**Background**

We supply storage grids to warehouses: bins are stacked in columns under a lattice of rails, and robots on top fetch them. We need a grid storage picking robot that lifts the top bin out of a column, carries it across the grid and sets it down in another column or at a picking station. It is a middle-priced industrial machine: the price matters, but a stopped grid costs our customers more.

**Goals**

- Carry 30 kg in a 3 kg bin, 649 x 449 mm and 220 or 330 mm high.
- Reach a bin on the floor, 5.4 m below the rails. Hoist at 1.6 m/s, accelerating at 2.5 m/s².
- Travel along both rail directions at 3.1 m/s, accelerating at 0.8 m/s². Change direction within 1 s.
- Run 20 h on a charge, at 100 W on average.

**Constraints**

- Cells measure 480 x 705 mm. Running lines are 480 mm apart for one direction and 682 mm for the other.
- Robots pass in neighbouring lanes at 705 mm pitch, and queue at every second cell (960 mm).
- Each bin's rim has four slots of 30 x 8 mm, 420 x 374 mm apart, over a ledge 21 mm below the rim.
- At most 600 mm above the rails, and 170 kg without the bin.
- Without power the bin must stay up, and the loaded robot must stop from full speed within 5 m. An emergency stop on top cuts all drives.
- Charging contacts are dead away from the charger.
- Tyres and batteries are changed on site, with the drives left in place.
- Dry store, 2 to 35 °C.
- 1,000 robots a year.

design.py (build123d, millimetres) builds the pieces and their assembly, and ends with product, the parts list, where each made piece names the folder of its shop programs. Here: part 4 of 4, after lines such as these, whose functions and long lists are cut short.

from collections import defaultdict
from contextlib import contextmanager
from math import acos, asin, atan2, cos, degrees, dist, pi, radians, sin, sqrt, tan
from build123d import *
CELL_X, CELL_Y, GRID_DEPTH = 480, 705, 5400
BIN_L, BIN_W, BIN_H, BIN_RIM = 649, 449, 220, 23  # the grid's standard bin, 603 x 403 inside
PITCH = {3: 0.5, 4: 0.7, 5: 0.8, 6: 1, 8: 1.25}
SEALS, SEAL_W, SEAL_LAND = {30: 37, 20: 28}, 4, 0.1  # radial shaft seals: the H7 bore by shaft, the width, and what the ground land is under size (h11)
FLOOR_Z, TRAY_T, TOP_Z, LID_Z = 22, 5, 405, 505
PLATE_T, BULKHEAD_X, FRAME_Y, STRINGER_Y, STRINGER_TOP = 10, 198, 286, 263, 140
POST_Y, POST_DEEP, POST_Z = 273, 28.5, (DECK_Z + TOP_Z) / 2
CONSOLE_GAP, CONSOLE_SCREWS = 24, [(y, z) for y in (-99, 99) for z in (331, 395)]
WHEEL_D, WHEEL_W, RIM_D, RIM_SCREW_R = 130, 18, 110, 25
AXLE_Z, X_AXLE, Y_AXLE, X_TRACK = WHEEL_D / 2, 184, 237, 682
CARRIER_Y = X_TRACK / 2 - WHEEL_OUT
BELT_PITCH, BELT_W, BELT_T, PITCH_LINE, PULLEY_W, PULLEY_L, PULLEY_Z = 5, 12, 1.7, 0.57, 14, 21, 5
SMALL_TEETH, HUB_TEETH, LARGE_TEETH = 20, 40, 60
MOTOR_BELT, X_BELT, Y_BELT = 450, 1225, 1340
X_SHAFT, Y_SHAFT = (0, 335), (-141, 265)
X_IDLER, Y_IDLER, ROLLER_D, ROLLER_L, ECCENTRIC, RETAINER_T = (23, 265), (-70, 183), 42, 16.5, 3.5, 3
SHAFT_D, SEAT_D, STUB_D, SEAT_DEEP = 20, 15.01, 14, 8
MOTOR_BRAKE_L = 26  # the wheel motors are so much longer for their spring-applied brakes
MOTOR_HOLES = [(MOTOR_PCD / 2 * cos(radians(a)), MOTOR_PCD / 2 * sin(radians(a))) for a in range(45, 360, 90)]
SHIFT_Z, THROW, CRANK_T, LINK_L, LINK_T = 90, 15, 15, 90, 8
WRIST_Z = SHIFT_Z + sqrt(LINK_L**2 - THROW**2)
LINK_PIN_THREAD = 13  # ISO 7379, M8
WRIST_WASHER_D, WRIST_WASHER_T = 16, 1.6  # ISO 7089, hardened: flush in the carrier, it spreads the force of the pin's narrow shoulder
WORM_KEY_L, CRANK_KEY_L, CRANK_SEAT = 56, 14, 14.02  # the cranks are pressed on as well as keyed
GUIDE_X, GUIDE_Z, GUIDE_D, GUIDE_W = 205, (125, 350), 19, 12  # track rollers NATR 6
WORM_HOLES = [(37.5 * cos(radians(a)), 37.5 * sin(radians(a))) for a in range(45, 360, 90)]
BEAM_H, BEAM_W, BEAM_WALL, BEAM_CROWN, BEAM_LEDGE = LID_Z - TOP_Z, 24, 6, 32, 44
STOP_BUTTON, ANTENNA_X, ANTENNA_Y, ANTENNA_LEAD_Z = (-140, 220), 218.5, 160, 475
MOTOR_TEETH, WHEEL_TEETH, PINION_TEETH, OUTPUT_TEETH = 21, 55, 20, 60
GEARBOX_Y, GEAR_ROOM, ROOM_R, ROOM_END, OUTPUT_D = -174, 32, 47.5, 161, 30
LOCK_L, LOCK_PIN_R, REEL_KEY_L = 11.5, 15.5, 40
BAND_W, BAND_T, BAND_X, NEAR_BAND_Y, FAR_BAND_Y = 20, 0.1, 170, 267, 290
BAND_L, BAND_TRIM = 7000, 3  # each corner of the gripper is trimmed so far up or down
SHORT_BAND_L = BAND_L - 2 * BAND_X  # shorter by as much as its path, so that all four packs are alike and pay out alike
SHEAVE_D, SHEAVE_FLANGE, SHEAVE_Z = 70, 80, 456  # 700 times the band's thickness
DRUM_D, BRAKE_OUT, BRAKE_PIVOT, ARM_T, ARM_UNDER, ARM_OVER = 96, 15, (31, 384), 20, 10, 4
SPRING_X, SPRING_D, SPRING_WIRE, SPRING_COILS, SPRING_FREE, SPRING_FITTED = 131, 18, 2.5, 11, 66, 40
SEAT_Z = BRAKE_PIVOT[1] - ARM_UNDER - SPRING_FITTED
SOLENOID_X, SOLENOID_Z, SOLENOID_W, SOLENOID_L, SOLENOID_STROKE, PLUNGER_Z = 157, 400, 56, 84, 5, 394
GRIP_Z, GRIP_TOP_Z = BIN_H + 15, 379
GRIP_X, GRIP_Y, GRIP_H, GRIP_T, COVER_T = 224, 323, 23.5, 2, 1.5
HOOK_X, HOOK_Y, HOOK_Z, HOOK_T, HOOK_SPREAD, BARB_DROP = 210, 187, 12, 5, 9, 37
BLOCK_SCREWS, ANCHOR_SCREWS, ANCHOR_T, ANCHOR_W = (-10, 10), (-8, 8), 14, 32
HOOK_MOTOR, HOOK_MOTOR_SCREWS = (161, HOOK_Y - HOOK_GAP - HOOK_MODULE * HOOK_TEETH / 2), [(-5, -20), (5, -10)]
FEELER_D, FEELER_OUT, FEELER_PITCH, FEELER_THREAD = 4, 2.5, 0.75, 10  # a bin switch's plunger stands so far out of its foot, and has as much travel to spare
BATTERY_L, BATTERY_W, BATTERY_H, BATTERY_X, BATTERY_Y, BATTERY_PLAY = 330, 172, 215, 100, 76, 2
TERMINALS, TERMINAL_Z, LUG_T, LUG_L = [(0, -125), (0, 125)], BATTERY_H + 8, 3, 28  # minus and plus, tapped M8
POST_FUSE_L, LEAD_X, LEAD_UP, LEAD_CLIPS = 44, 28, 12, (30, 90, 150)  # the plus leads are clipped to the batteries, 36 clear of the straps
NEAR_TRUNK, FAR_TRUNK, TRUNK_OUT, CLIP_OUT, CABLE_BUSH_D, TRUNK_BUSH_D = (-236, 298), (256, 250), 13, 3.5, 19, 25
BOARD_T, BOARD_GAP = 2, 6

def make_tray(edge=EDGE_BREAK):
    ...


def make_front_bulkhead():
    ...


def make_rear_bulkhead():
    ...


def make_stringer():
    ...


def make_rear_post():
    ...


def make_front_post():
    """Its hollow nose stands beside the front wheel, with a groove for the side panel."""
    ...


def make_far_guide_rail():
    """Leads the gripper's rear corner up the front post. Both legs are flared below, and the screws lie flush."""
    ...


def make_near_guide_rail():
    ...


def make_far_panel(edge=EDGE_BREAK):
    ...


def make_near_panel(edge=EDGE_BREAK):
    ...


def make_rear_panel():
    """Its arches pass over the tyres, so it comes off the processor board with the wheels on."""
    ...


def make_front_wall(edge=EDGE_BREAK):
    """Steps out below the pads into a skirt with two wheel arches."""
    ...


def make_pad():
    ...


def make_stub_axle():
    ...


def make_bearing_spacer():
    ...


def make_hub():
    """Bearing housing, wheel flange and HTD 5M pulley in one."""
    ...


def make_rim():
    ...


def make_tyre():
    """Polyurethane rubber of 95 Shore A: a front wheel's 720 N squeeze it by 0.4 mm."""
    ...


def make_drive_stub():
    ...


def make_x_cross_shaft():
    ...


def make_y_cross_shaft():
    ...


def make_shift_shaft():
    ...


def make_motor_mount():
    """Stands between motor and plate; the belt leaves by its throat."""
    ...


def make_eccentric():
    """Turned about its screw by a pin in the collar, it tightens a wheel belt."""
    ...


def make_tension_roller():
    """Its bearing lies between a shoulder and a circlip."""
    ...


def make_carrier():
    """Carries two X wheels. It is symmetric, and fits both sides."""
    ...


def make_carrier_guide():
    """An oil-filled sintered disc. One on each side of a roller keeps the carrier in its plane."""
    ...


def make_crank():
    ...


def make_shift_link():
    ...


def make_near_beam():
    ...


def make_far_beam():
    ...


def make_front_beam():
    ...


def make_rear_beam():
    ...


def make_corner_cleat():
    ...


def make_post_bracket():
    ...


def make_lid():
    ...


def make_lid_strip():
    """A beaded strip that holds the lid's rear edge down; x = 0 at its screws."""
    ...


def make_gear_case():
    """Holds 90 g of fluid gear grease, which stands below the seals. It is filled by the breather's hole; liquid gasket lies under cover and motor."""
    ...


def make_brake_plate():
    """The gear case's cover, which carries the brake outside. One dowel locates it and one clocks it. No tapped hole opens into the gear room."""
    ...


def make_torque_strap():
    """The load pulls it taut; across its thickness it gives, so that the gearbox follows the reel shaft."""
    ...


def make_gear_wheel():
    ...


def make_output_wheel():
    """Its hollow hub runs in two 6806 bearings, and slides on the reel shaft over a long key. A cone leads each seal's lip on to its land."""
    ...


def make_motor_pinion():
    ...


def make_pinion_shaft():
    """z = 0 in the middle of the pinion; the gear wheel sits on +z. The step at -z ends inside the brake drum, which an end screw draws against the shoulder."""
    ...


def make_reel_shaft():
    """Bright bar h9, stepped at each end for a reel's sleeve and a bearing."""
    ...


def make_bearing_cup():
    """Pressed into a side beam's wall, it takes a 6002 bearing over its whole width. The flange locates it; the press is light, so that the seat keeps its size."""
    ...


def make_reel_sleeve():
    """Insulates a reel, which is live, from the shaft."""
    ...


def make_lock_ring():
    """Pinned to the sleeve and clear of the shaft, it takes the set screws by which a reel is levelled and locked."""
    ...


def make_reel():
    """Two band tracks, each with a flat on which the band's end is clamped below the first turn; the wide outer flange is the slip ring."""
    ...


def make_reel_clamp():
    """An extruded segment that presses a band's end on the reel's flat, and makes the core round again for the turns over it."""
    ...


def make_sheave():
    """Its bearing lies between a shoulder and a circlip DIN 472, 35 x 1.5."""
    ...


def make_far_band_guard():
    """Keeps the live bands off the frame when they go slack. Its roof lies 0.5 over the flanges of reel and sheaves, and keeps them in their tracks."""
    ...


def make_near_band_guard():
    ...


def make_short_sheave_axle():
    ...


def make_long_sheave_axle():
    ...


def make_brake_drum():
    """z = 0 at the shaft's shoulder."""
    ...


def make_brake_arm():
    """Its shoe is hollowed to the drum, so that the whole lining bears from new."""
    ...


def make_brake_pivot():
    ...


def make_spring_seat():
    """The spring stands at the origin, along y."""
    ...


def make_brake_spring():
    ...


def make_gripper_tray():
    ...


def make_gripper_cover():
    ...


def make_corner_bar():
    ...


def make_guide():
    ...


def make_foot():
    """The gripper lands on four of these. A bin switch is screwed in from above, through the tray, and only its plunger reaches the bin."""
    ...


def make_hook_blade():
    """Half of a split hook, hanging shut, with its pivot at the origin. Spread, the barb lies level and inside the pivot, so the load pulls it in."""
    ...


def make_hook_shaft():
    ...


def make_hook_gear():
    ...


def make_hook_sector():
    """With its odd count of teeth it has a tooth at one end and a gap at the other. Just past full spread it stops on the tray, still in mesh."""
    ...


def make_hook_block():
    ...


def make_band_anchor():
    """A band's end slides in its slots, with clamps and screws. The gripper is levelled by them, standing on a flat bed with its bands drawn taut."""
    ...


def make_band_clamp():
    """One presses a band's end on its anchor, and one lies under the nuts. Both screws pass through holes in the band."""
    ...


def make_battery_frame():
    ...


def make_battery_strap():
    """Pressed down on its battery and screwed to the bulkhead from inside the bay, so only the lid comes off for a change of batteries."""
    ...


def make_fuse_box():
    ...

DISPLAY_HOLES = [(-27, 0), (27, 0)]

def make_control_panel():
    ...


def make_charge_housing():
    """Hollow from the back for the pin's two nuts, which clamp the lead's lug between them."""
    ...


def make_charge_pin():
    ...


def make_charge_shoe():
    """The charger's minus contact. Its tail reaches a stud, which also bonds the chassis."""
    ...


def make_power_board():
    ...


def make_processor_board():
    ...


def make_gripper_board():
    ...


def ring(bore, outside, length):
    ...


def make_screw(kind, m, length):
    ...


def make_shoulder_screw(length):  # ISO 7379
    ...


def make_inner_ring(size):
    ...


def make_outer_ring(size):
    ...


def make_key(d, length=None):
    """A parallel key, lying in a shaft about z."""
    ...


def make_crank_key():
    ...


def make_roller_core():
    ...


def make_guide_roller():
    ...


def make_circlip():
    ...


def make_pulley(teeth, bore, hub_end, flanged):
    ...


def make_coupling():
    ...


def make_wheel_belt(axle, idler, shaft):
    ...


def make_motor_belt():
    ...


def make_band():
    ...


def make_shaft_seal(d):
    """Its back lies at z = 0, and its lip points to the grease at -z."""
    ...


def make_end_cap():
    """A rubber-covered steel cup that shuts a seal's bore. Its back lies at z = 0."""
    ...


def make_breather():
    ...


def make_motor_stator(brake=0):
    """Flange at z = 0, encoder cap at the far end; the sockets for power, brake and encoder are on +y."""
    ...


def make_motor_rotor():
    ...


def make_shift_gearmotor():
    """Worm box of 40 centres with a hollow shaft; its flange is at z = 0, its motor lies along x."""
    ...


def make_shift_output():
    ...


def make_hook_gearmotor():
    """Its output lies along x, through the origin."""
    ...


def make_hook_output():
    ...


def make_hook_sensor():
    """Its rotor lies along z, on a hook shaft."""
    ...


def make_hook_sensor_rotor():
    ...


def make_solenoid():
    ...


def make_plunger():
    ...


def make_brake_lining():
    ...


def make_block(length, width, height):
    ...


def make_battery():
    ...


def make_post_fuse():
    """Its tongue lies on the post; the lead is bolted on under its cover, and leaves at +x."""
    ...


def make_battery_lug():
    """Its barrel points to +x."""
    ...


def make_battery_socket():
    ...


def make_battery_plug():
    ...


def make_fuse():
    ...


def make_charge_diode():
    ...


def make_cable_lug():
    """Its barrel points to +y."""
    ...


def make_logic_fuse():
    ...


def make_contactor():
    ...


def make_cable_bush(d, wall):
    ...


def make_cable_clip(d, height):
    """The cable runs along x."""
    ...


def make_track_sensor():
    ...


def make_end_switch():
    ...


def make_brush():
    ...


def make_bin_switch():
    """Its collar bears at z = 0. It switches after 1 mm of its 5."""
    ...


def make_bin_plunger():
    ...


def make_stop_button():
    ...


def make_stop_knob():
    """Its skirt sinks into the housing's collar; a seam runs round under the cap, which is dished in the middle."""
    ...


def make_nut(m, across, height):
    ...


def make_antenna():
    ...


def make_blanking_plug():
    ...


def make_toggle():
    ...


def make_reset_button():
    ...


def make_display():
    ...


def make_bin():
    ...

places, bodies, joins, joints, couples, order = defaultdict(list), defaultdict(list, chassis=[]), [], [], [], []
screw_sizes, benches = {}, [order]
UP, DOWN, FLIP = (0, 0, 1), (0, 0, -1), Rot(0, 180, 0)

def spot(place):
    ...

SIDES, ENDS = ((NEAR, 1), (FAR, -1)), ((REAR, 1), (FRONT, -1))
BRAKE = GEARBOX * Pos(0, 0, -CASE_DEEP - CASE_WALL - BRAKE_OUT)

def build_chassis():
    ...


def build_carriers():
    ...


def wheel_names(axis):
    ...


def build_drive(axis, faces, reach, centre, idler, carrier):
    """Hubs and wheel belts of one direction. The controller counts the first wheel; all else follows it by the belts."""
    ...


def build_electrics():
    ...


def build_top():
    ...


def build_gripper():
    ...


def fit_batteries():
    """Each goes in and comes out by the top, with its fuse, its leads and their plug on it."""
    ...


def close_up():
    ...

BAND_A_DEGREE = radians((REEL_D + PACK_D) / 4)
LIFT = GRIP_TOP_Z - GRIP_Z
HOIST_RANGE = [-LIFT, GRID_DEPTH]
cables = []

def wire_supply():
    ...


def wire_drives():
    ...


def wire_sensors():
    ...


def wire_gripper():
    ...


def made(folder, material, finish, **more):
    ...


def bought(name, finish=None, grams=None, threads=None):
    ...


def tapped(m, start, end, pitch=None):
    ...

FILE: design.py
def threaded(m, start, end, pitch=None):
    return {"male": True, "d": m, "pitch": pitch or PITCH[m], "from": (0, 0, start), "to": (0, 0, end)}


AL, AL_SHEET, AL_PROFILE = "aluminium 6061-T6", "aluminium 5052-H32", "aluminium 6063-T6"
SHEET, S235, S355, C45, FREE = "steel DC01", "mild steel S235", "structural steel S355", "steel C45", "free-cutting steel 11SMnPb30"
GEAR_STEEL, BRASS, POM, LAMINATE = "alloy steel 42CrMo4", "brass C360", "acetal (POM)", "phenolic laminate"
RED, BLACK = "#c4201a paint", "#1d1c1e paint"
STANDARDS = {"Cap": "ISO4762", "Button": "ISO7380", "Countersunk": "ISO10642", "Set": "ISO4026"}
PAINTED = {"Panel screw": RED, "Lid screw": BLACK, "Strip screw": BLACK}
SERVO = "brushless servo motor 24 V 750 W, 2.4 Nm at 3000 rpm, flange 80 tapped M5, shaft 14 x 35, with batteryless multi-turn absolute encoder RS-485"
MOTOR = SERVO + " and spring-applied brake 2 Nm, 24 V 10 W"
HOIST_MOTOR = SERVO + " and shaft seal"
BAND = f"lifting band, stainless spring steel tape {BAND_T} x {BAND_W} x {{}}, within 1 mm, a robot's four from one coil, two holes punched in each end"
SEAL = f"radial shaft seal NBR {{}} x {{}} x {SEAL_W}"
BIN_SWITCH = "sprung plunger switch M8 x 0.75, 24 V 0.1 A, 5 mm of travel"
TRACK_ROLLER = "sealed needle track roller NATR 6 PP X, 6 x 19 x 12"
OUTPUT_BEARING = "ball bearing 6806 2RS, 30 x 42 x 7"
HOOK_SENSOR = "absolute Hall angle sensor 5 V, hollow shaft 6"
SHIFT_MOTOR = "brushless worm gear motor 24 V 400 W, 50:1, 40 Nm, hollow shaft 20, with Hall sensors"
HOOK_DRIVE = "self-locking worm gear motor 24 V 3 W, 30 rpm, 0.35 Nm, 0.7 Nm stalled"
SOLENOID = "push solenoid 24 V, 250 N over 5 mm, 90 W to pull in and 9 W to hold"
STOP = "latching emergency stop switch 22 mm, 24 V 6 A, normally closed"
MOTOR_NM, MOTOR_PEAK_NM, EFFICIENCY = 2.4, 3.2, 0.95  # the bridges limit the motors to 50 A
WHEEL_GEARING = EFFICIENCY * LARGE_TEETH * HUB_TEETH / SMALL_TEETH**2
HOIST_GEARING = EFFICIENCY * WHEEL_TEETH / MOTOR_TEETH * OUTPUT_TEETH / PINION_TEETH
WHEEL_A_DEGREE = radians(WHEEL_D / 2)

pieces = {
    "Tray": made("tray", AL_SHEET, BLACK),
    "Battery frame": made("battery_frame", AL_SHEET, "aluminium"),
    "Front bulkhead": made("front_bulkhead", AL, "aluminium"),
    "Rear bulkhead": made("rear_bulkhead", AL, "aluminium"),
    "Stringer": made("stringer", AL, "aluminium"),
    "Front post": made("front_post", AL_PROFILE, "black anodised aluminium"),
    "Rear post": made("rear_post", AL_PROFILE, "aluminium"),
    "Near guide rail": made("near_guide_rail", AL_SHEET, "aluminium"),
    "Far guide rail": made("far_guide_rail", AL_SHEET, "aluminium"),
    "Near panel": made("near_panel", SHEET, RED),
    "Far panel": made("far_panel", SHEET, RED),
    "Rear panel": made("rear_panel", SHEET, RED),
    "Front wall": made("front_wall", SHEET, BLACK),
    "Pad": made("pad", POM, "dark grey plastic"),
    "Stub axle": made("stub_axle", C45, "blackened steel"),
    "Bearing spacer": made("bearing_spacer", FREE, "steel"),
    "Hub": made("hub", AL, "aluminium"),
    "Rim": made("rim", AL, "aluminium"),
    "Tyre": made("tyre", "TPU", "black rubber"),
    "Drive stub": made("drive_stub", C45, "steel"),
    "X cross shaft": made("x_cross_shaft", C45, "steel"),
    "Y cross shaft": made("y_cross_shaft", C45, "steel"),
    "Motor mount": made("motor_mount", AL, "aluminium"),
    "Eccentric": made("eccentric", FREE, "steel"),
    "Tension roller": made("tension_roller", AL, "aluminium"),
    "Carrier": made("carrier", AL, "black anodised aluminium"),
    "Carrier guide": made("carrier_guide", "sintered steel", "steel"),
    "Shift shaft": made("shift_shaft", C45, "steel"),
    "Crank": made("crank", S355, "zinc steel"),
    "Shift link": made("shift_link", S235, "zinc steel"),
    "Near beam": made("near_beam", AL_PROFILE, BLACK),
    "Far beam": made("far_beam", AL_PROFILE, BLACK),
    "Front beam": made("front_beam", AL_PROFILE, BLACK),
    "Rear beam": made("rear_beam", AL_PROFILE, BLACK),
    "Corner cleat": made("corner_cleat", AL_PROFILE, "aluminium"),
    "Post bracket": made("post_bracket", AL_PROFILE, "aluminium"),
    "Lid": made("lid", AL_SHEET, BLACK),
    "Lid strip": made("lid_strip", AL_PROFILE, BLACK),
    "Gear case": made("gear_case", AL, "aluminium"),
    "Brake plate": made("brake_plate", AL, "aluminium"),
    "Gear wheel": made("gear_wheel", GEAR_STEEL, "steel"),
    "Motor pinion": made("motor_pinion", GEAR_STEEL, "steel"),
    "Pinion shaft": made("pinion_shaft", GEAR_STEEL, "steel"),
    "Output wheel": made("output_wheel", GEAR_STEEL, "steel"),
    "Torque strap": made("torque_strap", "stainless steel 304", "stainless steel"),
    "Bearing cup": made("bearing_cup", AL, "aluminium"),
    "Near band guard": made("near_band_guard", "ABS V0", "black plastic"),
    "Far band guard": made("far_band_guard", "ABS V0", "black plastic"),
    "Reel shaft": made("reel_shaft", C45, "steel"),
    "Reel sleeve": made("reel_sleeve", POM, "white plastic"),
    "Lock ring": made("lock_ring", FREE, "steel"),
    "Reel": made("reel", BRASS, "brass"),
    "Reel clamp": made("reel_clamp", AL_PROFILE, "aluminium"),
    "Sheave": made("sheave", POM, "white plastic"),
    "Short sheave axle": made("short_sheave_axle", FREE, "steel"),
    "Long sheave axle": made("long_sheave_axle", FREE, "steel"),
    "Brake drum": made("brake_drum", C45, "steel"),
    "Brake arm": made("brake_arm", AL, "aluminium", threads=[tapped(4, *[(SOLENOID_X - BRAKE_PIVOT[0], y, 0) for y in (-ARM_UNDER, ARM_OVER)])]),
    "Spring seat": made("spring_seat", AL, "aluminium"),
    "Brake pivot": made("brake_pivot", C45, "blackened steel"),
    "Brake spring": made("brake_spring", "spring steel", "steel"),
    "Gripper tray": made("gripper_tray", AL_SHEET, BLACK),
    "Gripper cover": made("gripper_cover", AL_SHEET, BLACK),
    "Corner bar": made("corner_bar", AL, "aluminium"),
    "Guide": made("guide", POM, "white plastic"),
    "Foot": made("foot", "stainless steel 303", "stainless steel"),
    "Hook blade": made("hook_blade", "stainless steel 304", "stainless steel"),
    "Hook shaft": made("hook_shaft", "stainless steel 304", "stainless steel"),
    "Hook gear": made("hook_gear", BRASS, "brass"),
    "Hook sector": made("hook_sector", BRASS, "brass"),
    "Hook block": made("hook_block", POM, "white plastic"),
    "Band anchor": made("band_anchor", LAMINATE, "brown plastic"),
    "Band clamp": made("band_clamp", "brass C260", "brass"),
    "Battery strap": made("battery_strap", S235, "zinc steel"),
    "Fuse box": made("fuse_box", AL_SHEET, "aluminium"),
    "Control panel": made("control_panel", SHEET, BLACK),
    "Charge housing": made("charge_housing", LAMINATE, "black plastic"),
    "Charge pin": made("charge_pin", BRASS, "brass", threads=[threaded(8, -3, -20)]),
    "Charge shoe": made("charge_shoe", "brass C260", "brass"),
    "Power board": made("power_board", "FR4", "green plastic"),
    "Processor board": made("processor_board", "FR4", "green plastic"),
    "Gripper board": made("gripper_board", "FR4", "green plastic"),
    "Motor stator": bought(MOTOR, "black paint", 2550, [tapped(5, (x, y, 0), (x, y, -12)) for x, y in MOTOR_HOLES]),
    "Motor rotor": bought(MOTOR, "steel", 850),
    "Hoist stator": bought(HOIST_MOTOR, "black paint", 2100, [tapped(5, (x, y, 0), (x, y, -12)) for x, y in MOTOR_HOLES]),
    "Hoist rotor": bought(HOIST_MOTOR, "steel", 800),
    "Shift gearmotor": bought(SHIFT_MOTOR, "grey paint", 3300, [tapped(6, (x, y, 0), (x, y, -12)) for x, y in WORM_HOLES]),
    "Shift output": bought(SHIFT_MOTOR, "steel", 500),
    "Hook gearmotor": bought(HOOK_DRIVE, "zinc steel", 85, [tapped(4, (x, y, -10), (x, y, -2)) for x, y in HOOK_MOTOR_SCREWS]),
    "Hook output": bought(HOOK_DRIVE, "steel", 15),
    "Hook sensor": bought(HOOK_SENSOR, "black plastic", 10, [tapped(4, (x, GRIP_T - HOOK_Z, 0), (x, -2, 0)) for x in BLOCK_SCREWS]),
    "Hook sensor rotor": bought(HOOK_SENSOR, "black plastic", 2),
    "Solenoid": bought(SOLENOID, "zinc steel", 820),
    "Plunger": bought(SOLENOID, "steel", 130),
    "Brake lining": bought("moulded brake lining 36 x 20 x 4, curved for a 96 drum, friction 0.4 or more", "dark grey plastic", 6),
    "Small pulley": bought("timing pulley HTD 5M, 20 teeth, flanged, bore 14 with keyway", "steel", 70, [tapped(4, (13, 0, PULLEY_L - 3.5), (7, 0, PULLEY_L - 3.5))]),
    "Large pulley": bought("timing pulley HTD 5M, 60 teeth, bore 20 with keyway", "aluminium", 255, [tapped(4, (16, 0, 20.5), (10, 0, 20.5))]),
    "Coupling": bought("rigid clamp coupling 20 x 42 x 65 with four screws", "aluminium", 190),
    "Motor belt": bought(f"timing belt HTD {MOTOR_BELT}-5M-12", "black rubber", 22),
    "X wheel belt": bought(f"timing belt HTD {X_BELT}-5M-12", "black rubber", 55),
    "Y wheel belt": bought(f"timing belt HTD {Y_BELT}-5M-12", "black rubber", 60),
    "Band": bought(BAND.format(BAND_L), "stainless steel", 111),
    "Short band": bought(BAND.format(SHORT_BAND_L), "stainless steel", 105),
    "Output seal": {**bought(SEAL.format(OUTPUT_D, SEALS[OUTPUT_D]), "black rubber", 3), "material": "rubber NBR"},
    "Pinion seal": {**bought(SEAL.format(SHAFT_D, SEALS[SHAFT_D]), "black rubber", 2), "material": "rubber NBR"},
    "End cap": {**bought(f"sealing end cap NBR {SEALS[SHAFT_D]} x {SEAL_W}, for a shaft seal's bore", "black rubber", 4), "material": "rubber NBR"},
    "Breather": bought("gearbox breather plug M8 with filter", "brass", 8, [threaded(8, 0, -8)]),
    "Inner ring 6002": bought("BEARING 6002 2RS C3"),  # C3: the k6 shafts and axles and the tight seats take up some of the play
    "Outer ring 6002": bought("BEARING 6002 2RS C3"),
    "Inner ring 6003": bought("BEARING 6003 2RS C3"),
    "Outer ring 6003": bought("BEARING 6003 2RS C3"),
    "Inner ring 6804": bought("BEARING 6804 2RS"),
    "Outer ring 6804": bought("BEARING 6804 2RS"),
    "Inner ring 6806": bought(OUTPUT_BEARING, "steel", 10),
    "Outer ring 6806": bought(OUTPUT_BEARING, "steel", 16),
    "Roller core": bought(TRACK_ROLLER, "steel", 6),
    "Guide roller": bought(TRACK_ROLLER, "steel", 14),
    "Circlip": bought("circlip DIN 472, 35 x 1.5", "blackened steel", 3.5),
    "Dowel": bought("ISO2338 4x16"),
    "Crank key": bought(f"parallel key DIN 6885 B 5 x 5 x {CRANK_KEY_L}", "steel", 3),
    "Worm key": bought(f"parallel key DIN 6885 A 6 x 6 x {WORM_KEY_L}", "steel", 15),
    "Key 5": bought("parallel key DIN 6885 A 5 x 5 x 12", "steel", 2),
    "Key 6": bought("parallel key DIN 6885 A 6 x 6 x 14", "steel", 4),
    "Reel key": bought("parallel key DIN 6885 A 6 x 6 x 40", "steel", 11),
    "Lock pin": bought("spring pin ISO 8752, 4 x 24", "blackened steel", 1.4),
    "Bush": bought("wrapped bronze bush ISO 3547, 10 x 12 x 10", "bronze", 3),
    "Link bush": bought(f"wrapped bronze bush ISO 3547, 10 x 12 x {LINK_T}", "bronze", 2.4),

    "Link pin": bought("shoulder screw ISO 7379, 10 x 10, M8", "blackened steel", 19, [threaded(8, -10, -10 - LINK_PIN_THREAD)]),
    "Wrist washer": bought("hardened washer ISO 7089, 8.4 x 16 x 1.6, 300 HV", "zinc steel", 1.8),
    "Pivot washer": bought("wide washer ISO 7094, 6.6 x 22 x 2", "zinc steel", 5),
    "Clamp nut": bought("ISO10511 M4"),
    "Pin nut": bought("ISO4035 M8"),
    "Lug nut": bought("ISO4032 M8"),
    "Cable lug": bought("crimp cable lug 10 mm2 for M8", "copper", 6),
    "Adjuster nut": bought("ISO4032 M4"),
    "Shoe nut": bought("ISO4032 M5"),
    "Washer": bought("wide washer 8.4 x 22 x 1.5", "zinc steel", 4),
    "Board spacer": bought("nylon spacer 4.3 x 8 x 6", "white plastic", 0.3),
    "Panel spacer": bought("spacer sleeve 4.3 x 8 x 24", "aluminium", 2),
    "Beam spacer": bought("spacer sleeve 5.3 x 12 x 10", "aluminium", 2),
    "Wall spacer": bought("spacer sleeve 5.3 x 12 x 28.5", "aluminium", 7),
    "Guide spacer": bought("spacer sleeve 6.4 x 14 x 12", "steel", 11),
    "Retainer": bought("spacer ring 6.4 x 14 x 3", "steel", 3),
    "Spring pin": bought("spring pin ISO 8752, 2 x 12", "blackened steel", 0.2),
    "Standoff": bought("STANDOFF M3x8"),
    "Battery": bought("AGM lead-acid battery 12 V 105 Ah", "dark grey plastic", 31000, [tapped(8, (*at, TERMINAL_Z), (*at, TERMINAL_Z - 16)) for at in TERMINALS]),
    "Post fuse": bought("terminal fuse 32 V 100 A, breaks 5000 A, in a covered holder for an M8 post", "red plastic", 60),
    "Battery lug": bought("crimp cable lug 16 mm2 for M8, with insulating sleeve", "copper", 12),
    "Battery clip": bought("self-adhesive nylon cable clip 8", "white plastic", 1),
    "Strap pad": bought("self-adhesive EPDM foam strip 100 x 40, 6 thick and squeezed to 4", "black foam", 8),
    "Frame liner": bought("self-adhesive EPDM foam strip 100 x 5, 3 thick and squeezed to 2", "black foam", 0.5),
    "Battery socket": bought("keyed two-pole battery connector 120 A, panel half", "red plastic", 45),
    "Battery plug": bought("keyed two-pole battery connector 120 A, cable half", "red plastic", 45),
    "Main fuse": bought("bolt-down fuse 32 V 80 A in its holder", "black plastic", 110),
    "Logic fuse": bought("blade fuse 32 V 3 A in its holder", "black plastic", 12),
    "Charge fuse": bought("bolt-down fuse 32 V 50 A in its holder", "black plastic", 110),
    "Charge diode": bought("ideal diode module 40 V 80 A on an insulated base", "black plastic", 120),
    "Contactor": bought("contactor 24 V 150 A with a mirror contact", "black plastic", 260),
    "Cable bush": bought("nylon snap grommet for a 19 mm hole in 10 mm", "black plastic", 1),
    "Trunk bush": bought("nylon snap grommet for a 25 mm hole in 10 mm", "black plastic", 2),
    "Beam bush": bought("nylon snap grommet for a 19 mm hole in 6 mm", "black plastic", 1),
    "Trunk clip": bought("self-adhesive nylon cable clip 17", "white plastic", 1),
    "Lead clip": bought("self-adhesive nylon cable clip 3", "white plastic", 0.5),
    "Track sensor": bought("flat optical track sensor 5 V, 30 mm range, open collector", "black plastic", 5),
    "End switch": bought("flat inductive sensor 5 V, 4 mm range on all metals, open collector", "yellow plastic", 12),
    "Brush": bought("sprung carbon brush 5 x 8 in an insulating holder, 24 V 5 A", "black plastic", 15),
    "Bin switch": bought(BIN_SWITCH, "stainless steel", 10, [threaded(8, 0, -FEELER_THREAD, FEELER_PITCH)]),
    "Bin plunger": bought(BIN_SWITCH, "stainless steel", 2),
    "Stop button": bought(STOP, "yellow plastic", 55, [threaded(22, 0, -12, 1)]),
    "Stop knob": bought(STOP, "red plastic", 12),
    "Stop nut": bought("panel nut M22 x 1", "black plastic", 3, [tapped(22, (0, 0, 6), (0, 0, 0), 1)]),
    "Antenna": bought("stub antenna 2.4 GHz with M6 stud", "black plastic", 10, [threaded(6, 0, -8)]),
    "Blanking plug": bought("screw plug M6", "black plastic", 1, [threaded(6, 0, -6)]),
    "Toggle": bought("toggle switch 24 V 5 A, bush M12", "chrome", 22, [threaded(12, 9, 0, 0.75)]),
    "Reset button": bought("push switch 24 V 1 A, bush M12", "red plastic", 8, [threaded(12, 7, 0, 0.75)]),
    "Switch nut": bought("panel nut M12 x 0.75", "chrome", 2, [tapped(12, (0, 0, 2.5), (0, 0, 0), 0.75)]),
    "Display": bought("status display module 3.3 V, I2C", "light grey plastic", 20, [tapped(3, (x, y, 0), (x, y, -7)) for x, y in DISPLAY_HOLES]),
    "Bin": {**bought("storage bin 649 x 449 x 220", "#3c4048 plastic", 3000), "material": "HDPE", "prop": True},
}

if __name__ == "__main__":
    build_chassis()
    build_carriers()
    build_drive("y", ENDS, Y_AXLE, Y_SHAFT, Y_IDLER, "chassis")
    build_drive("x", SIDES, X_AXLE, X_SHAFT, X_IDLER, "carriers")
    build_electrics()
    build_top()
    fit_batteries()
    close_up()
    build_gripper()
    wire_supply()
    wire_drives()
    wire_sensors()
    wire_gripper()

    def copies(piece, part):
        return [place * part for place in places[piece]]

    assembly = Compound(children=[
        *copies("Tray", make_tray()),  # Tray
        *copies("Battery frame", make_battery_frame()),  # Battery frame
        *copies("Front bulkhead", make_front_bulkhead()),  # Front bulkhead
        *copies("Rear bulkhead", make_rear_bulkhead()),  # Rear bulkhead
        *copies("Stringer", make_stringer()),  # Stringer
        *copies("Front post", make_front_post()),  # Front post
        *copies("Rear post", make_rear_post()),  # Rear post
        *copies("Near guide rail", make_near_guide_rail()),  # Near guide rail
        *copies("Far guide rail", make_far_guide_rail()),  # Far guide rail
        *copies("Near panel", make_near_panel()),  # Near panel
        *copies("Far panel", make_far_panel()),  # Far panel
        *copies("Rear panel", make_rear_panel()),  # Rear panel
        *copies("Front wall", make_front_wall()),  # Front wall
        *copies("Pad", make_pad()),  # Pad
        *copies("Stub axle", make_stub_axle()),  # Stub axle
        *copies("Bearing spacer", make_bearing_spacer()),  # Bearing spacer
        *copies("Hub", make_hub()),  # Hub
        *copies("Rim", make_rim()),  # Rim
        *copies("Tyre", make_tyre()),  # Tyre
        *copies("Drive stub", make_drive_stub()),  # Drive stub
        *copies("X cross shaft", make_x_cross_shaft()),  # X cross shaft
        *copies("Y cross shaft", make_y_cross_shaft()),  # Y cross shaft
        *copies("Motor mount", make_motor_mount()),  # Motor mount
        *copies("Eccentric", make_eccentric()),  # Eccentric
        *copies("Tension roller", make_tension_roller()),  # Tension roller
        *copies("Carrier", make_carrier()),  # Carrier
        *copies("Carrier guide", make_carrier_guide()),  # Carrier guide
        *copies("Shift shaft", make_shift_shaft()),  # Shift shaft
        *copies("Crank", make_crank()),  # Crank
        *copies("Shift link", make_shift_link()),  # Shift link
        *copies("Near beam", make_near_beam()),  # Near beam
        *copies("Far beam", make_far_beam()),  # Far beam
        *copies("Front beam", make_front_beam()),  # Front beam
        *copies("Rear beam", make_rear_beam()),  # Rear beam
        *copies("Corner cleat", make_corner_cleat()),  # Corner cleat
        *copies("Post bracket", make_post_bracket()),  # Post bracket
        *copies("Lid", make_lid()),  # Lid
        *copies("Lid strip", make_lid_strip()),  # Lid strip
        *copies("Gear case", make_gear_case()),  # Gear case
        *copies("Brake plate", make_brake_plate()),  # Brake plate
        *copies("Gear wheel", make_gear_wheel()),  # Gear wheel
        *copies("Motor pinion", make_motor_pinion()),  # Motor pinion
        *copies("Pinion shaft", make_pinion_shaft()),  # Pinion shaft
        *copies("Output wheel", make_output_wheel()),  # Output wheel
        *copies("Torque strap", make_torque_strap()),  # Torque strap
        *copies("Bearing cup", make_bearing_cup()),  # Bearing cup
        *copies("Near band guard", make_near_band_guard()),  # Near band guard
        *copies("Far band guard", make_far_band_guard()),  # Far band guard
        *copies("Reel shaft", make_reel_shaft()),  # Reel shaft
        *copies("Reel sleeve", make_reel_sleeve()),  # Reel sleeve
        *copies("Lock ring", make_lock_ring()),  # Lock ring
        *copies("Reel", make_reel()),  # Reel
        *copies("Reel clamp", make_reel_clamp()),  # Reel clamp
        *copies("Sheave", make_sheave()),  # Sheave
        *copies("Short sheave axle", make_short_sheave_axle()),  # Short sheave axle
        *copies("Long sheave axle", make_long_sheave_axle()),  # Long sheave axle
        *copies("Brake drum", make_brake_drum()),  # Brake drum
        *copies("Brake arm", make_brake_arm()),  # Brake arm
        *copies("Spring seat", make_spring_seat()),  # Spring seat
        *copies("Brake pivot", make_brake_pivot()),  # Brake pivot
        *copies("Brake spring", make_brake_spring()),  # Brake spring
        *copies("Gripper tray", make_gripper_tray()),  # Gripper tray
        *copies("Gripper cover", make_gripper_cover()),  # Gripper cover
        *copies("Corner bar", make_corner_bar()),  # Corner bar
        *copies("Guide", make_guide()),  # Guide
        *copies("Foot", make_foot()),  # Foot
        *copies("Hook blade", make_hook_blade()),  # Hook blade
        *copies("Hook shaft", make_hook_shaft()),  # Hook shaft
        *copies("Hook gear", make_hook_gear()),  # Hook gear
        *copies("Hook sector", make_hook_sector()),  # Hook sector
        *copies("Hook block", make_hook_block()),  # Hook block
        *copies("Band anchor", make_band_anchor()),  # Band anchor
        *copies("Band clamp", make_band_clamp()),  # Band clamp
        *copies("Battery strap", make_battery_strap()),  # Battery strap
        *copies("Fuse box", make_fuse_box()),  # Fuse box
        *copies("Control panel", make_control_panel()),  # Control panel
        *copies("Charge housing", make_charge_housing()),  # Charge housing
        *copies("Charge pin", make_charge_pin()),  # Charge pin
        *copies("Charge shoe", make_charge_shoe()),  # Charge shoe
        *copies("Power board", make_power_board()),  # Power board
        *copies("Processor board", make_processor_board()),  # Processor board
        *copies("Gripper board", make_gripper_board()),  # Gripper board
        *copies("Motor stator", make_motor_stator(MOTOR_BRAKE_L)),  # Motor stator
        *copies("Motor rotor", make_motor_rotor()),  # Motor rotor
        *copies("Hoist stator", make_motor_stator()),  # Hoist stator
        *copies("Hoist rotor", make_motor_rotor()),  # Hoist rotor
        *copies("Shift gearmotor", make_shift_gearmotor()),  # Shift gearmotor
        *copies("Shift output", make_shift_output()),  # Shift output
        *copies("Hook gearmotor", make_hook_gearmotor()),  # Hook gearmotor
        *copies("Hook output", make_hook_output()),  # Hook output
        *copies("Hook sensor", make_hook_sensor()),  # Hook sensor
        *copies("Hook sensor rotor", make_hook_sensor_rotor()),  # Hook sensor rotor
        *copies("Solenoid", make_solenoid()),  # Solenoid
        *copies("Plunger", make_plunger()),  # Plunger
        *copies("Brake lining", make_brake_lining()),  # Brake lining
        *copies("Small pulley", make_pulley(SMALL_TEETH, STUB_D, PULLEY_L, True)),  # Small pulley
        *copies("Large pulley", make_pulley(LARGE_TEETH, SHAFT_D, 24, False)),  # Large pulley
        *copies("Coupling", make_coupling()),  # Coupling
        *copies("Motor belt", make_motor_belt()),  # Motor belt
        *copies("X wheel belt", make_wheel_belt(X_AXLE, X_IDLER, X_SHAFT)),  # X wheel belt
        *copies("Y wheel belt", make_wheel_belt(Y_AXLE, Y_IDLER, Y_SHAFT)),  # Y wheel belt
        *copies("Band", make_band()),  # Band
        *copies("Short band", make_band()),  # Short band
        *copies("Output seal", make_shaft_seal(OUTPUT_D)),  # Output seal
        *copies("Pinion seal", make_shaft_seal(SHAFT_D)),  # Pinion seal
        *copies("End cap", make_end_cap()),  # End cap
        *copies("Breather", make_breather()),  # Breather
        *copies("Inner ring 6002", make_inner_ring("6002")),  # Inner ring 6002
        *copies("Outer ring 6002", make_outer_ring("6002")),  # Outer ring 6002
        *copies("Inner ring 6003", make_inner_ring("6003")),  # Inner ring 6003
        *copies("Outer ring 6003", make_outer_ring("6003")),  # Outer ring 6003
        *copies("Inner ring 6804", make_inner_ring("6804")),  # Inner ring 6804
        *copies("Outer ring 6804", make_outer_ring("6804")),  # Outer ring 6804
        *copies("Inner ring 6806", make_inner_ring("6806")),  # Inner ring 6806
        *copies("Outer ring 6806", make_outer_ring("6806")),  # Outer ring 6806
        *copies("Roller core", make_roller_core()),  # Roller core
        *copies("Guide roller", make_guide_roller()),  # Guide roller
        *copies("Circlip", make_circlip()),  # Circlip
        *copies("Dowel", ring(0, 4, 16)),  # Dowel
        *copies("Crank key", make_crank_key()),  # Crank key
        *copies("Worm key", make_key(SHAFT_D, WORM_KEY_L)),  # Worm key
        *copies("Key 5", make_key(STUB_D)),  # Key 5
        *copies("Key 6", make_key(SHAFT_D)),  # Key 6
        *copies("Reel key", make_key(SHAFT_D, REEL_KEY_L)),  # Reel key
        *copies("Lock pin", ring(2.4, 4.06, 24)),  # Lock pin
        *copies("Bush", ring(10.03, 12.04, ARM_T / 2)),  # Bush
        *copies("Link bush", ring(10.03, 12.04, LINK_T)),  # Link bush
        *copies("Link pin", make_shoulder_screw(10)),  # Link pin
        *copies("Wrist washer", ring(8.4, WRIST_WASHER_D, WRIST_WASHER_T)),  # Wrist washer
        *copies("Pivot washer", ring(6.6, 22, 2)),  # Pivot washer
        *copies("Clamp nut", make_nut(4, 7, 5)),  # Clamp nut
        *copies("Pin nut", make_nut(8, 13, 4)),  # Pin nut
        *copies("Lug nut", make_nut(8, 13, 6.8)),  # Lug nut
        *copies("Cable lug", make_cable_lug()),  # Cable lug
        *copies("Adjuster nut", make_nut(4, 7, 3.2)),  # Adjuster nut
        *copies("Shoe nut", make_nut(5, 8, 4.7)),  # Shoe nut
        *copies("Washer", ring(8.4, 22, 1.5)),  # Washer
        *copies("Board spacer", ring(4.3, 8, BOARD_GAP)),  # Board spacer
        *copies("Panel spacer", ring(4.3, 8, CONSOLE_GAP)),  # Panel spacer
        *copies("Beam spacer", ring(5.3, 12, 10)),  # Beam spacer
        *copies("Wall spacer", ring(5.3, 12, POST_DEEP)),  # Wall spacer
        *copies("Guide spacer", ring(6.4, 14, GUIDE_W)),  # Guide spacer
        *copies("Retainer", ring(6.4, 14, RETAINER_T)),  # Retainer
        *copies("Spring pin", ring(1.2, 2.06, 12)),  # Spring pin
        *copies("Standoff", ring(3, 4.2, 8)),  # Standoff
        *copies("Battery", make_battery()),  # Battery
        *copies("Post fuse", make_post_fuse()),  # Post fuse
        *copies("Battery lug", make_battery_lug()),  # Battery lug
        *copies("Battery clip", make_cable_clip(8, LEAD_UP)),  # Battery clip
        *copies("Strap pad", make_block(100, 40, 4)),  # Strap pad
        *copies("Frame liner", make_block(100, BATTERY_PLAY, TRAY_T)),  # Frame liner
        *copies("Battery socket", make_battery_socket()),  # Battery socket
        *copies("Battery plug", make_battery_plug()),  # Battery plug
        *copies("Main fuse", make_fuse()),  # Main fuse
        *copies("Logic fuse", make_logic_fuse()),  # Logic fuse
        *copies("Charge fuse", make_fuse()),  # Charge fuse
        *copies("Charge diode", make_charge_diode()),  # Charge diode
        *copies("Contactor", make_contactor()),  # Contactor
        *copies("Cable bush", make_cable_bush(CABLE_BUSH_D, PLATE_T)),  # Cable bush
        *copies("Trunk bush", make_cable_bush(TRUNK_BUSH_D, PLATE_T)),  # Trunk bush
        *copies("Beam bush", make_cable_bush(CABLE_BUSH_D, BEAM_WALL)),  # Beam bush
        *copies("Trunk clip", make_cable_clip(17, TRUNK_OUT)),  # Trunk clip
        *copies("Lead clip", make_cable_clip(3, CLIP_OUT)),  # Lead clip
        *copies("Track sensor", make_track_sensor()),  # Track sensor
        *copies("End switch", make_end_switch()),  # End switch
        *copies("Brush", make_brush()),  # Brush
        *copies("Bin switch", make_bin_switch()),  # Bin switch
        *copies("Bin plunger", make_bin_plunger()),  # Bin plunger
        *copies("Stop button", make_stop_button()),  # Stop button
        *copies("Stop knob", make_stop_knob()),  # Stop knob
        *copies("Stop nut", make_nut(22, 28, 6)),  # Stop nut
        *copies("Antenna", make_antenna()),  # Antenna
        *copies("Blanking plug", make_blanking_plug()),  # Blanking plug
        *copies("Toggle", make_toggle()),  # Toggle
        *copies("Reset button", make_reset_button()),  # Reset button
        *copies("Switch nut", make_nut(12, 16, 2.5)),  # Switch nut
        *copies("Display", make_display()),  # Display
        *copies("Button screw M3x6", make_screw("Button", 3, 6)),  # Button screw M3x6
        *copies("Button screw M4x8", make_screw("Button", 4, 8)),  # Button screw M4x8
        *copies("Panel screw", make_screw("Button", 4, 8)),  # Panel screw
        *copies("Lid screw", make_screw("Button", 4, 6)),  # Lid screw
        *copies("Strip screw", make_screw("Button", 4, 8)),  # Strip screw
        *copies("Button screw M4x10", make_screw("Button", 4, 10)),  # Button screw M4x10
        *copies("Button screw M4x16", make_screw("Button", 4, 16)),  # Button screw M4x16
        *copies("Button screw M4x25", make_screw("Button", 4, 25)),  # Button screw M4x25
        *copies("Button screw M4x35", make_screw("Button", 4, 35)),  # Button screw M4x35
        *copies("Button screw M5x12", make_screw("Button", 5, 12)),  # Button screw M5x12
        *copies("Button screw M5x16", make_screw("Button", 5, 16)),  # Button screw M5x16
        *copies("Button screw M5x55", make_screw("Button", 5, 55)),  # Button screw M5x55
        *copies("Button screw M6x25", make_screw("Button", 6, 25)),  # Button screw M6x25
        *copies("Button screw M6x35", make_screw("Button", 6, 35)),  # Button screw M6x35
        *copies("Button screw M8x16", make_screw("Button", 8, 16)),  # Button screw M8x16
        *copies("Cap screw M5x12", make_screw("Cap", 5, 12)),  # Cap screw M5x12
        *copies("Cap screw M5x16", make_screw("Cap", 5, 16)),  # Cap screw M5x16
        *copies("Cap screw M5x25", make_screw("Cap", 5, 25)),  # Cap screw M5x25
        *copies("Cap screw M5x50", make_screw("Cap", 5, 50)),  # Cap screw M5x50
        *copies("Cap screw M6x12", make_screw("Cap", 6, 12)),  # Cap screw M6x12
        *copies("Cap screw M6x20", make_screw("Cap", 6, 20)),  # Cap screw M6x20
        *copies("Cap screw M6x30", make_screw("Cap", 6, 30)),  # Cap screw M6x30
        *copies("Cap screw M6x35", make_screw("Cap", 6, 35)),  # Cap screw M6x35
        *copies("Cap screw M6x55", make_screw("Cap", 6, 55)),  # Cap screw M6x55
        *copies("Countersunk screw M3x12", make_screw("Countersunk", 3, 12)),  # Countersunk screw M3x12
        *copies("Countersunk screw M4x8", make_screw("Countersunk", 4, 8)),  # Countersunk screw M4x8
        *copies("Countersunk screw M4x40", make_screw("Countersunk", 4, 40)),  # Countersunk screw M4x40
        *copies("Countersunk screw M5x16", make_screw("Countersunk", 5, 16)),  # Countersunk screw M5x16
        *copies("Countersunk screw M5x20", make_screw("Countersunk", 5, 20)),  # Countersunk screw M5x20
        *copies("Countersunk screw M5x25", make_screw("Countersunk", 5, 25)),  # Countersunk screw M5x25
        *copies("Countersunk screw M5x30", make_screw("Countersunk", 5, 30)),  # Countersunk screw M5x30
        *copies("Countersunk screw M8x20", make_screw("Countersunk", 8, 20)),  # Countersunk screw M8x20
        *copies("Set screw M4x4", make_screw("Set", 4, 4)),  # Set screw M4x4
        *copies("Set screw M4x6", make_screw("Set", 4, 6)),  # Set screw M4x6
        *copies("Brake adjuster", make_screw("Set", 4, 25)),  # Brake adjuster
        *copies("Set screw M6x8", make_screw("Set", 6, 8)),  # Set screw M6x8
        *copies("Set screw M8x30", make_screw("Set", 8, 30)),  # Set screw M8x30
        *copies("Bin", make_bin()),  # Bin
    ])

    product = {
        "name": "Cantilever grid storage robot",
        "yearly": 1000,
        "pieces": pieces | {name: bought(f"{STANDARDS[kind]} M{m}x{length}", PAINTED.get(name)) for name, (kind, m, length) in screw_sizes.items()},
        "bodies": bodies,
        "joins": joins,
        "joints": [
            # The gripper hangs level on four bands, and "at" is the middle between them, where no band runs
            {"name": "hoist", "type": "cord", "on": "chassis", "moves": "gripper", "at": [-CELL_X, 0, SHEAVE_Z], "axis": DOWN, "range": HOIST_RANGE},
            *joints,
            # The bin is no part of the robot: it hangs on the barbs after 1 mm of lift, and stays behind when they shut
            {"name": "bin", "type": "slide", "on": "gripper", "moves": "bin", "at": [-CELL_X, 0, BIN_H], "axis": DOWN, "range": [0, LIFT],
             "loose": True, "after": {"hooks 1": HOOK_SPREAD, "hooks 2": HOOK_SPREAD}},
            {"name": "stop", "type": "slide", "on": "chassis", "moves": "stop", "at": [*STOP_BUTTON, LID_Z + 20], "axis": DOWN, "range": [0, 4],
             "holds_by": ["Stop knob-1", "Stop button-1"]},  # by the switch's own latch
        ],
        "loops": [{"between": [link, "carriers"], "at": [0, s * (CARRIER_Y - PLATE_T - 5), WRIST_Z], "axis": [0, 1, 0]} for link, s in (("near link", -1), ("far link", 1))],
        # The bands wind on themselves, so the true ratio runs from 3% under this mean to 3% over it
        "couples": [*couples, {"follows": "hoist", "drive": "reel", "ratio": BAND_A_DEGREE, "drum": "Reel-1"}],
        "followers": [{"joint": "brake arm", "between": ["Brake adjuster-1", "Plunger-1"], "toward": -1}],
        "springs": [{"copy": "Brake spring-1", "from": ["chassis", spot(BRAKE * Pos(SPRING_X, SEAT_Z))], "to": ["brake arm", spot(BRAKE * Pos(SPRING_X, SEAT_Z + SPRING_FITTED))]}],
        "drives": [
            *[{"joint": joint, "by": [f"Motor stator-{k}", f"Motor rotor-{k}"], "rated": MOTOR_NM * WHEEL_GEARING, "peak": MOTOR_PEAK_NM * WHEEL_GEARING,
               "speed": 3100 / WHEEL_A_DEGREE, "brake": True} for k, joint in ((1, "y drive"), (2, "x drive"))],
            {"joint": "shift", "by": ["Shift gearmotor-1", "Shift output-1"], "rated": 40, "peak": 55, "speed": 360},  # the cranks rest at dead centre
            {"joint": "reel", "by": ["Hoist stator-1", "Hoist rotor-1"], "rated": MOTOR_NM * HOIST_GEARING, "peak": MOTOR_PEAK_NM * HOIST_GEARING,
             "speed": 1600 / BAND_A_DEGREE, "brake": True},
            {"joint": "brake", "by": ["Solenoid-1", "Plunger-1"], "rated": 250, "peak": 250, "speed": 60},
            # What holds the hooks is a self-locking worm, not a brake
            *[{"joint": f"hooks {k}", "by": [f"Hook gearmotor-{k}", f"Hook output-{k}"], "rated": 1, "peak": 2, "speed": 59, "brake": True} for k in (1, 2)],
        ],
        "tools": [{"on": "Gripper tray-1", "at": [-CELL_X, 0, GRIP_Z], "payload_kg": 30}],
        "rolls": {"along": [0, 1, 0], "wheels": [[wheel, f"Tyre-{k}"] for k, wheel in enumerate(wheel_names("y"), 1)], "driven_by": "y drive"},
        "digs": [name for body, names in bodies.items() if body in ("gripper", "bin") or "hook" in body for name in names],
        # Rails
        #   Bus, 24 V 80 A: two 12 V 105 Ah batteries in series, each with a 100 A fuse on its plus post; by plugs, main fuse and contactor to the power board (16 mm2).
        #   Precharge, 1.2 A: from behind the stop button, by a switch on the processor board, two cores of the ribbon, a diode and 22 ohms to the bus.
        #   Charge, 40 A (10 mm2): pin, blocking diode and 50 A fuse to the contactor's battery side; back by the shoe, whose stud bonds the chassis to minus.
        #     So the pin is dead off the charger, and the batteries charge with the robot switched off.
        #   Logic, 24 V 2 A: from behind the main fuse, by a 3 A fuse, to the processor board, which makes 5 V 1 A for the sensors, and 3.3 V from that.
        #   Gates, 12 V 1 A, and current sensing, 3.3 V: made on the power board.
        #   Brakes, 24 V 5 A: from the bus, by a fuse on the power board.
        #   Gripper, 24 V 1 A: power board, self-resetting fuse, near brush, reel and bands; back by the far ones. Its board makes 5 V.
        # Outputs
        #   X, Y, hoist and shift motor: a 50 A bridge each on the power board, orange cable 3 x 6 mm2. They work in turn.
        #     Every phase's current is read both ways, by a Kelvin pair from its shunt, and a comparator shuts its bridge at 60 A.
        #   Hoist brake solenoid, and the brakes of X and Y motor: two switches on the power board, two cores to each. All brakes shut without current.
        #   Hook motors: an H bridge each on the gripper board, two cores.
        #   Contactor coil: its switch on the processor board, two cores. The stop button lies in series with it (two cores),
        #     so it takes the bus from all bridges and lets the three brakes close. It also cuts the logic, and so is the main switch.
        #     The contactor closes only on a precharged bus; its mirror contact (two more cores) shows a weld at the next switch-on.
        # Inputs of the processor board, each with its own cable and socket
        #   Three absolute encoders on RS-485 (grey, four cores), which give rotor angle and hoist depth at power-up; the shift motor's Hall sensors (five cores).
        #   Four track sensors, two shift sensors, the top sensor and the lining's wear sensor (three cores, open collectors); panel switches, display and antenna.
        #   Each encoder's pair has a TVS array at its socket. Sockets of unlike pin-out differ in series or pin count.
        #   A 40-way ribbon joins it to the power board.
        #   The four bin switches (two cores) and the two hook angle sensors (three cores) go to the gripper board.
        #     It and the power board each have a power-line modem, and talk over the bands by a 2 MHz carrier.
        "cables": cables,
        "order": order,
        "show": [
            {"move": {"brake": SOLENOID_STROKE}, "seconds": 0.2},
            {"move": {"reel": -LIFT / BAND_A_DEGREE}, "seconds": 1},
            {"move": {"brake": 0, "shift": 90}, "seconds": 0.5},
            {"move": {"y drive": CELL_Y / WHEEL_A_DEGREE}, "seconds": 1.9},
            {"move": {"shift": -90}, "seconds": 0.6},
            {"move": {"x drive": CELL_X / WHEEL_A_DEGREE}, "seconds": 1.5},
            {"move": {"shift": 0, "brake": SOLENOID_STROKE}, "seconds": 0.4},
            {"move": {"reel": 0}, "seconds": 0.9},
            {"move": {"hooks 1": HOOK_SPREAD, "hooks 2": HOOK_SPREAD}, "seconds": 0.4},
            {"move": {"reel": -LIFT / BAND_A_DEGREE, "bin": LIFT}, "seconds": 0.9},
        ],
        "carries": [{"on": ["Bin-1"], "newtons": 295}],
        "spec": {"size": [963, 700, 545], "grams": 148000 + 3000, "volts": 24, "watts": 100, "run_hours": 20},  # the robot with its batteries, and the bin
    }
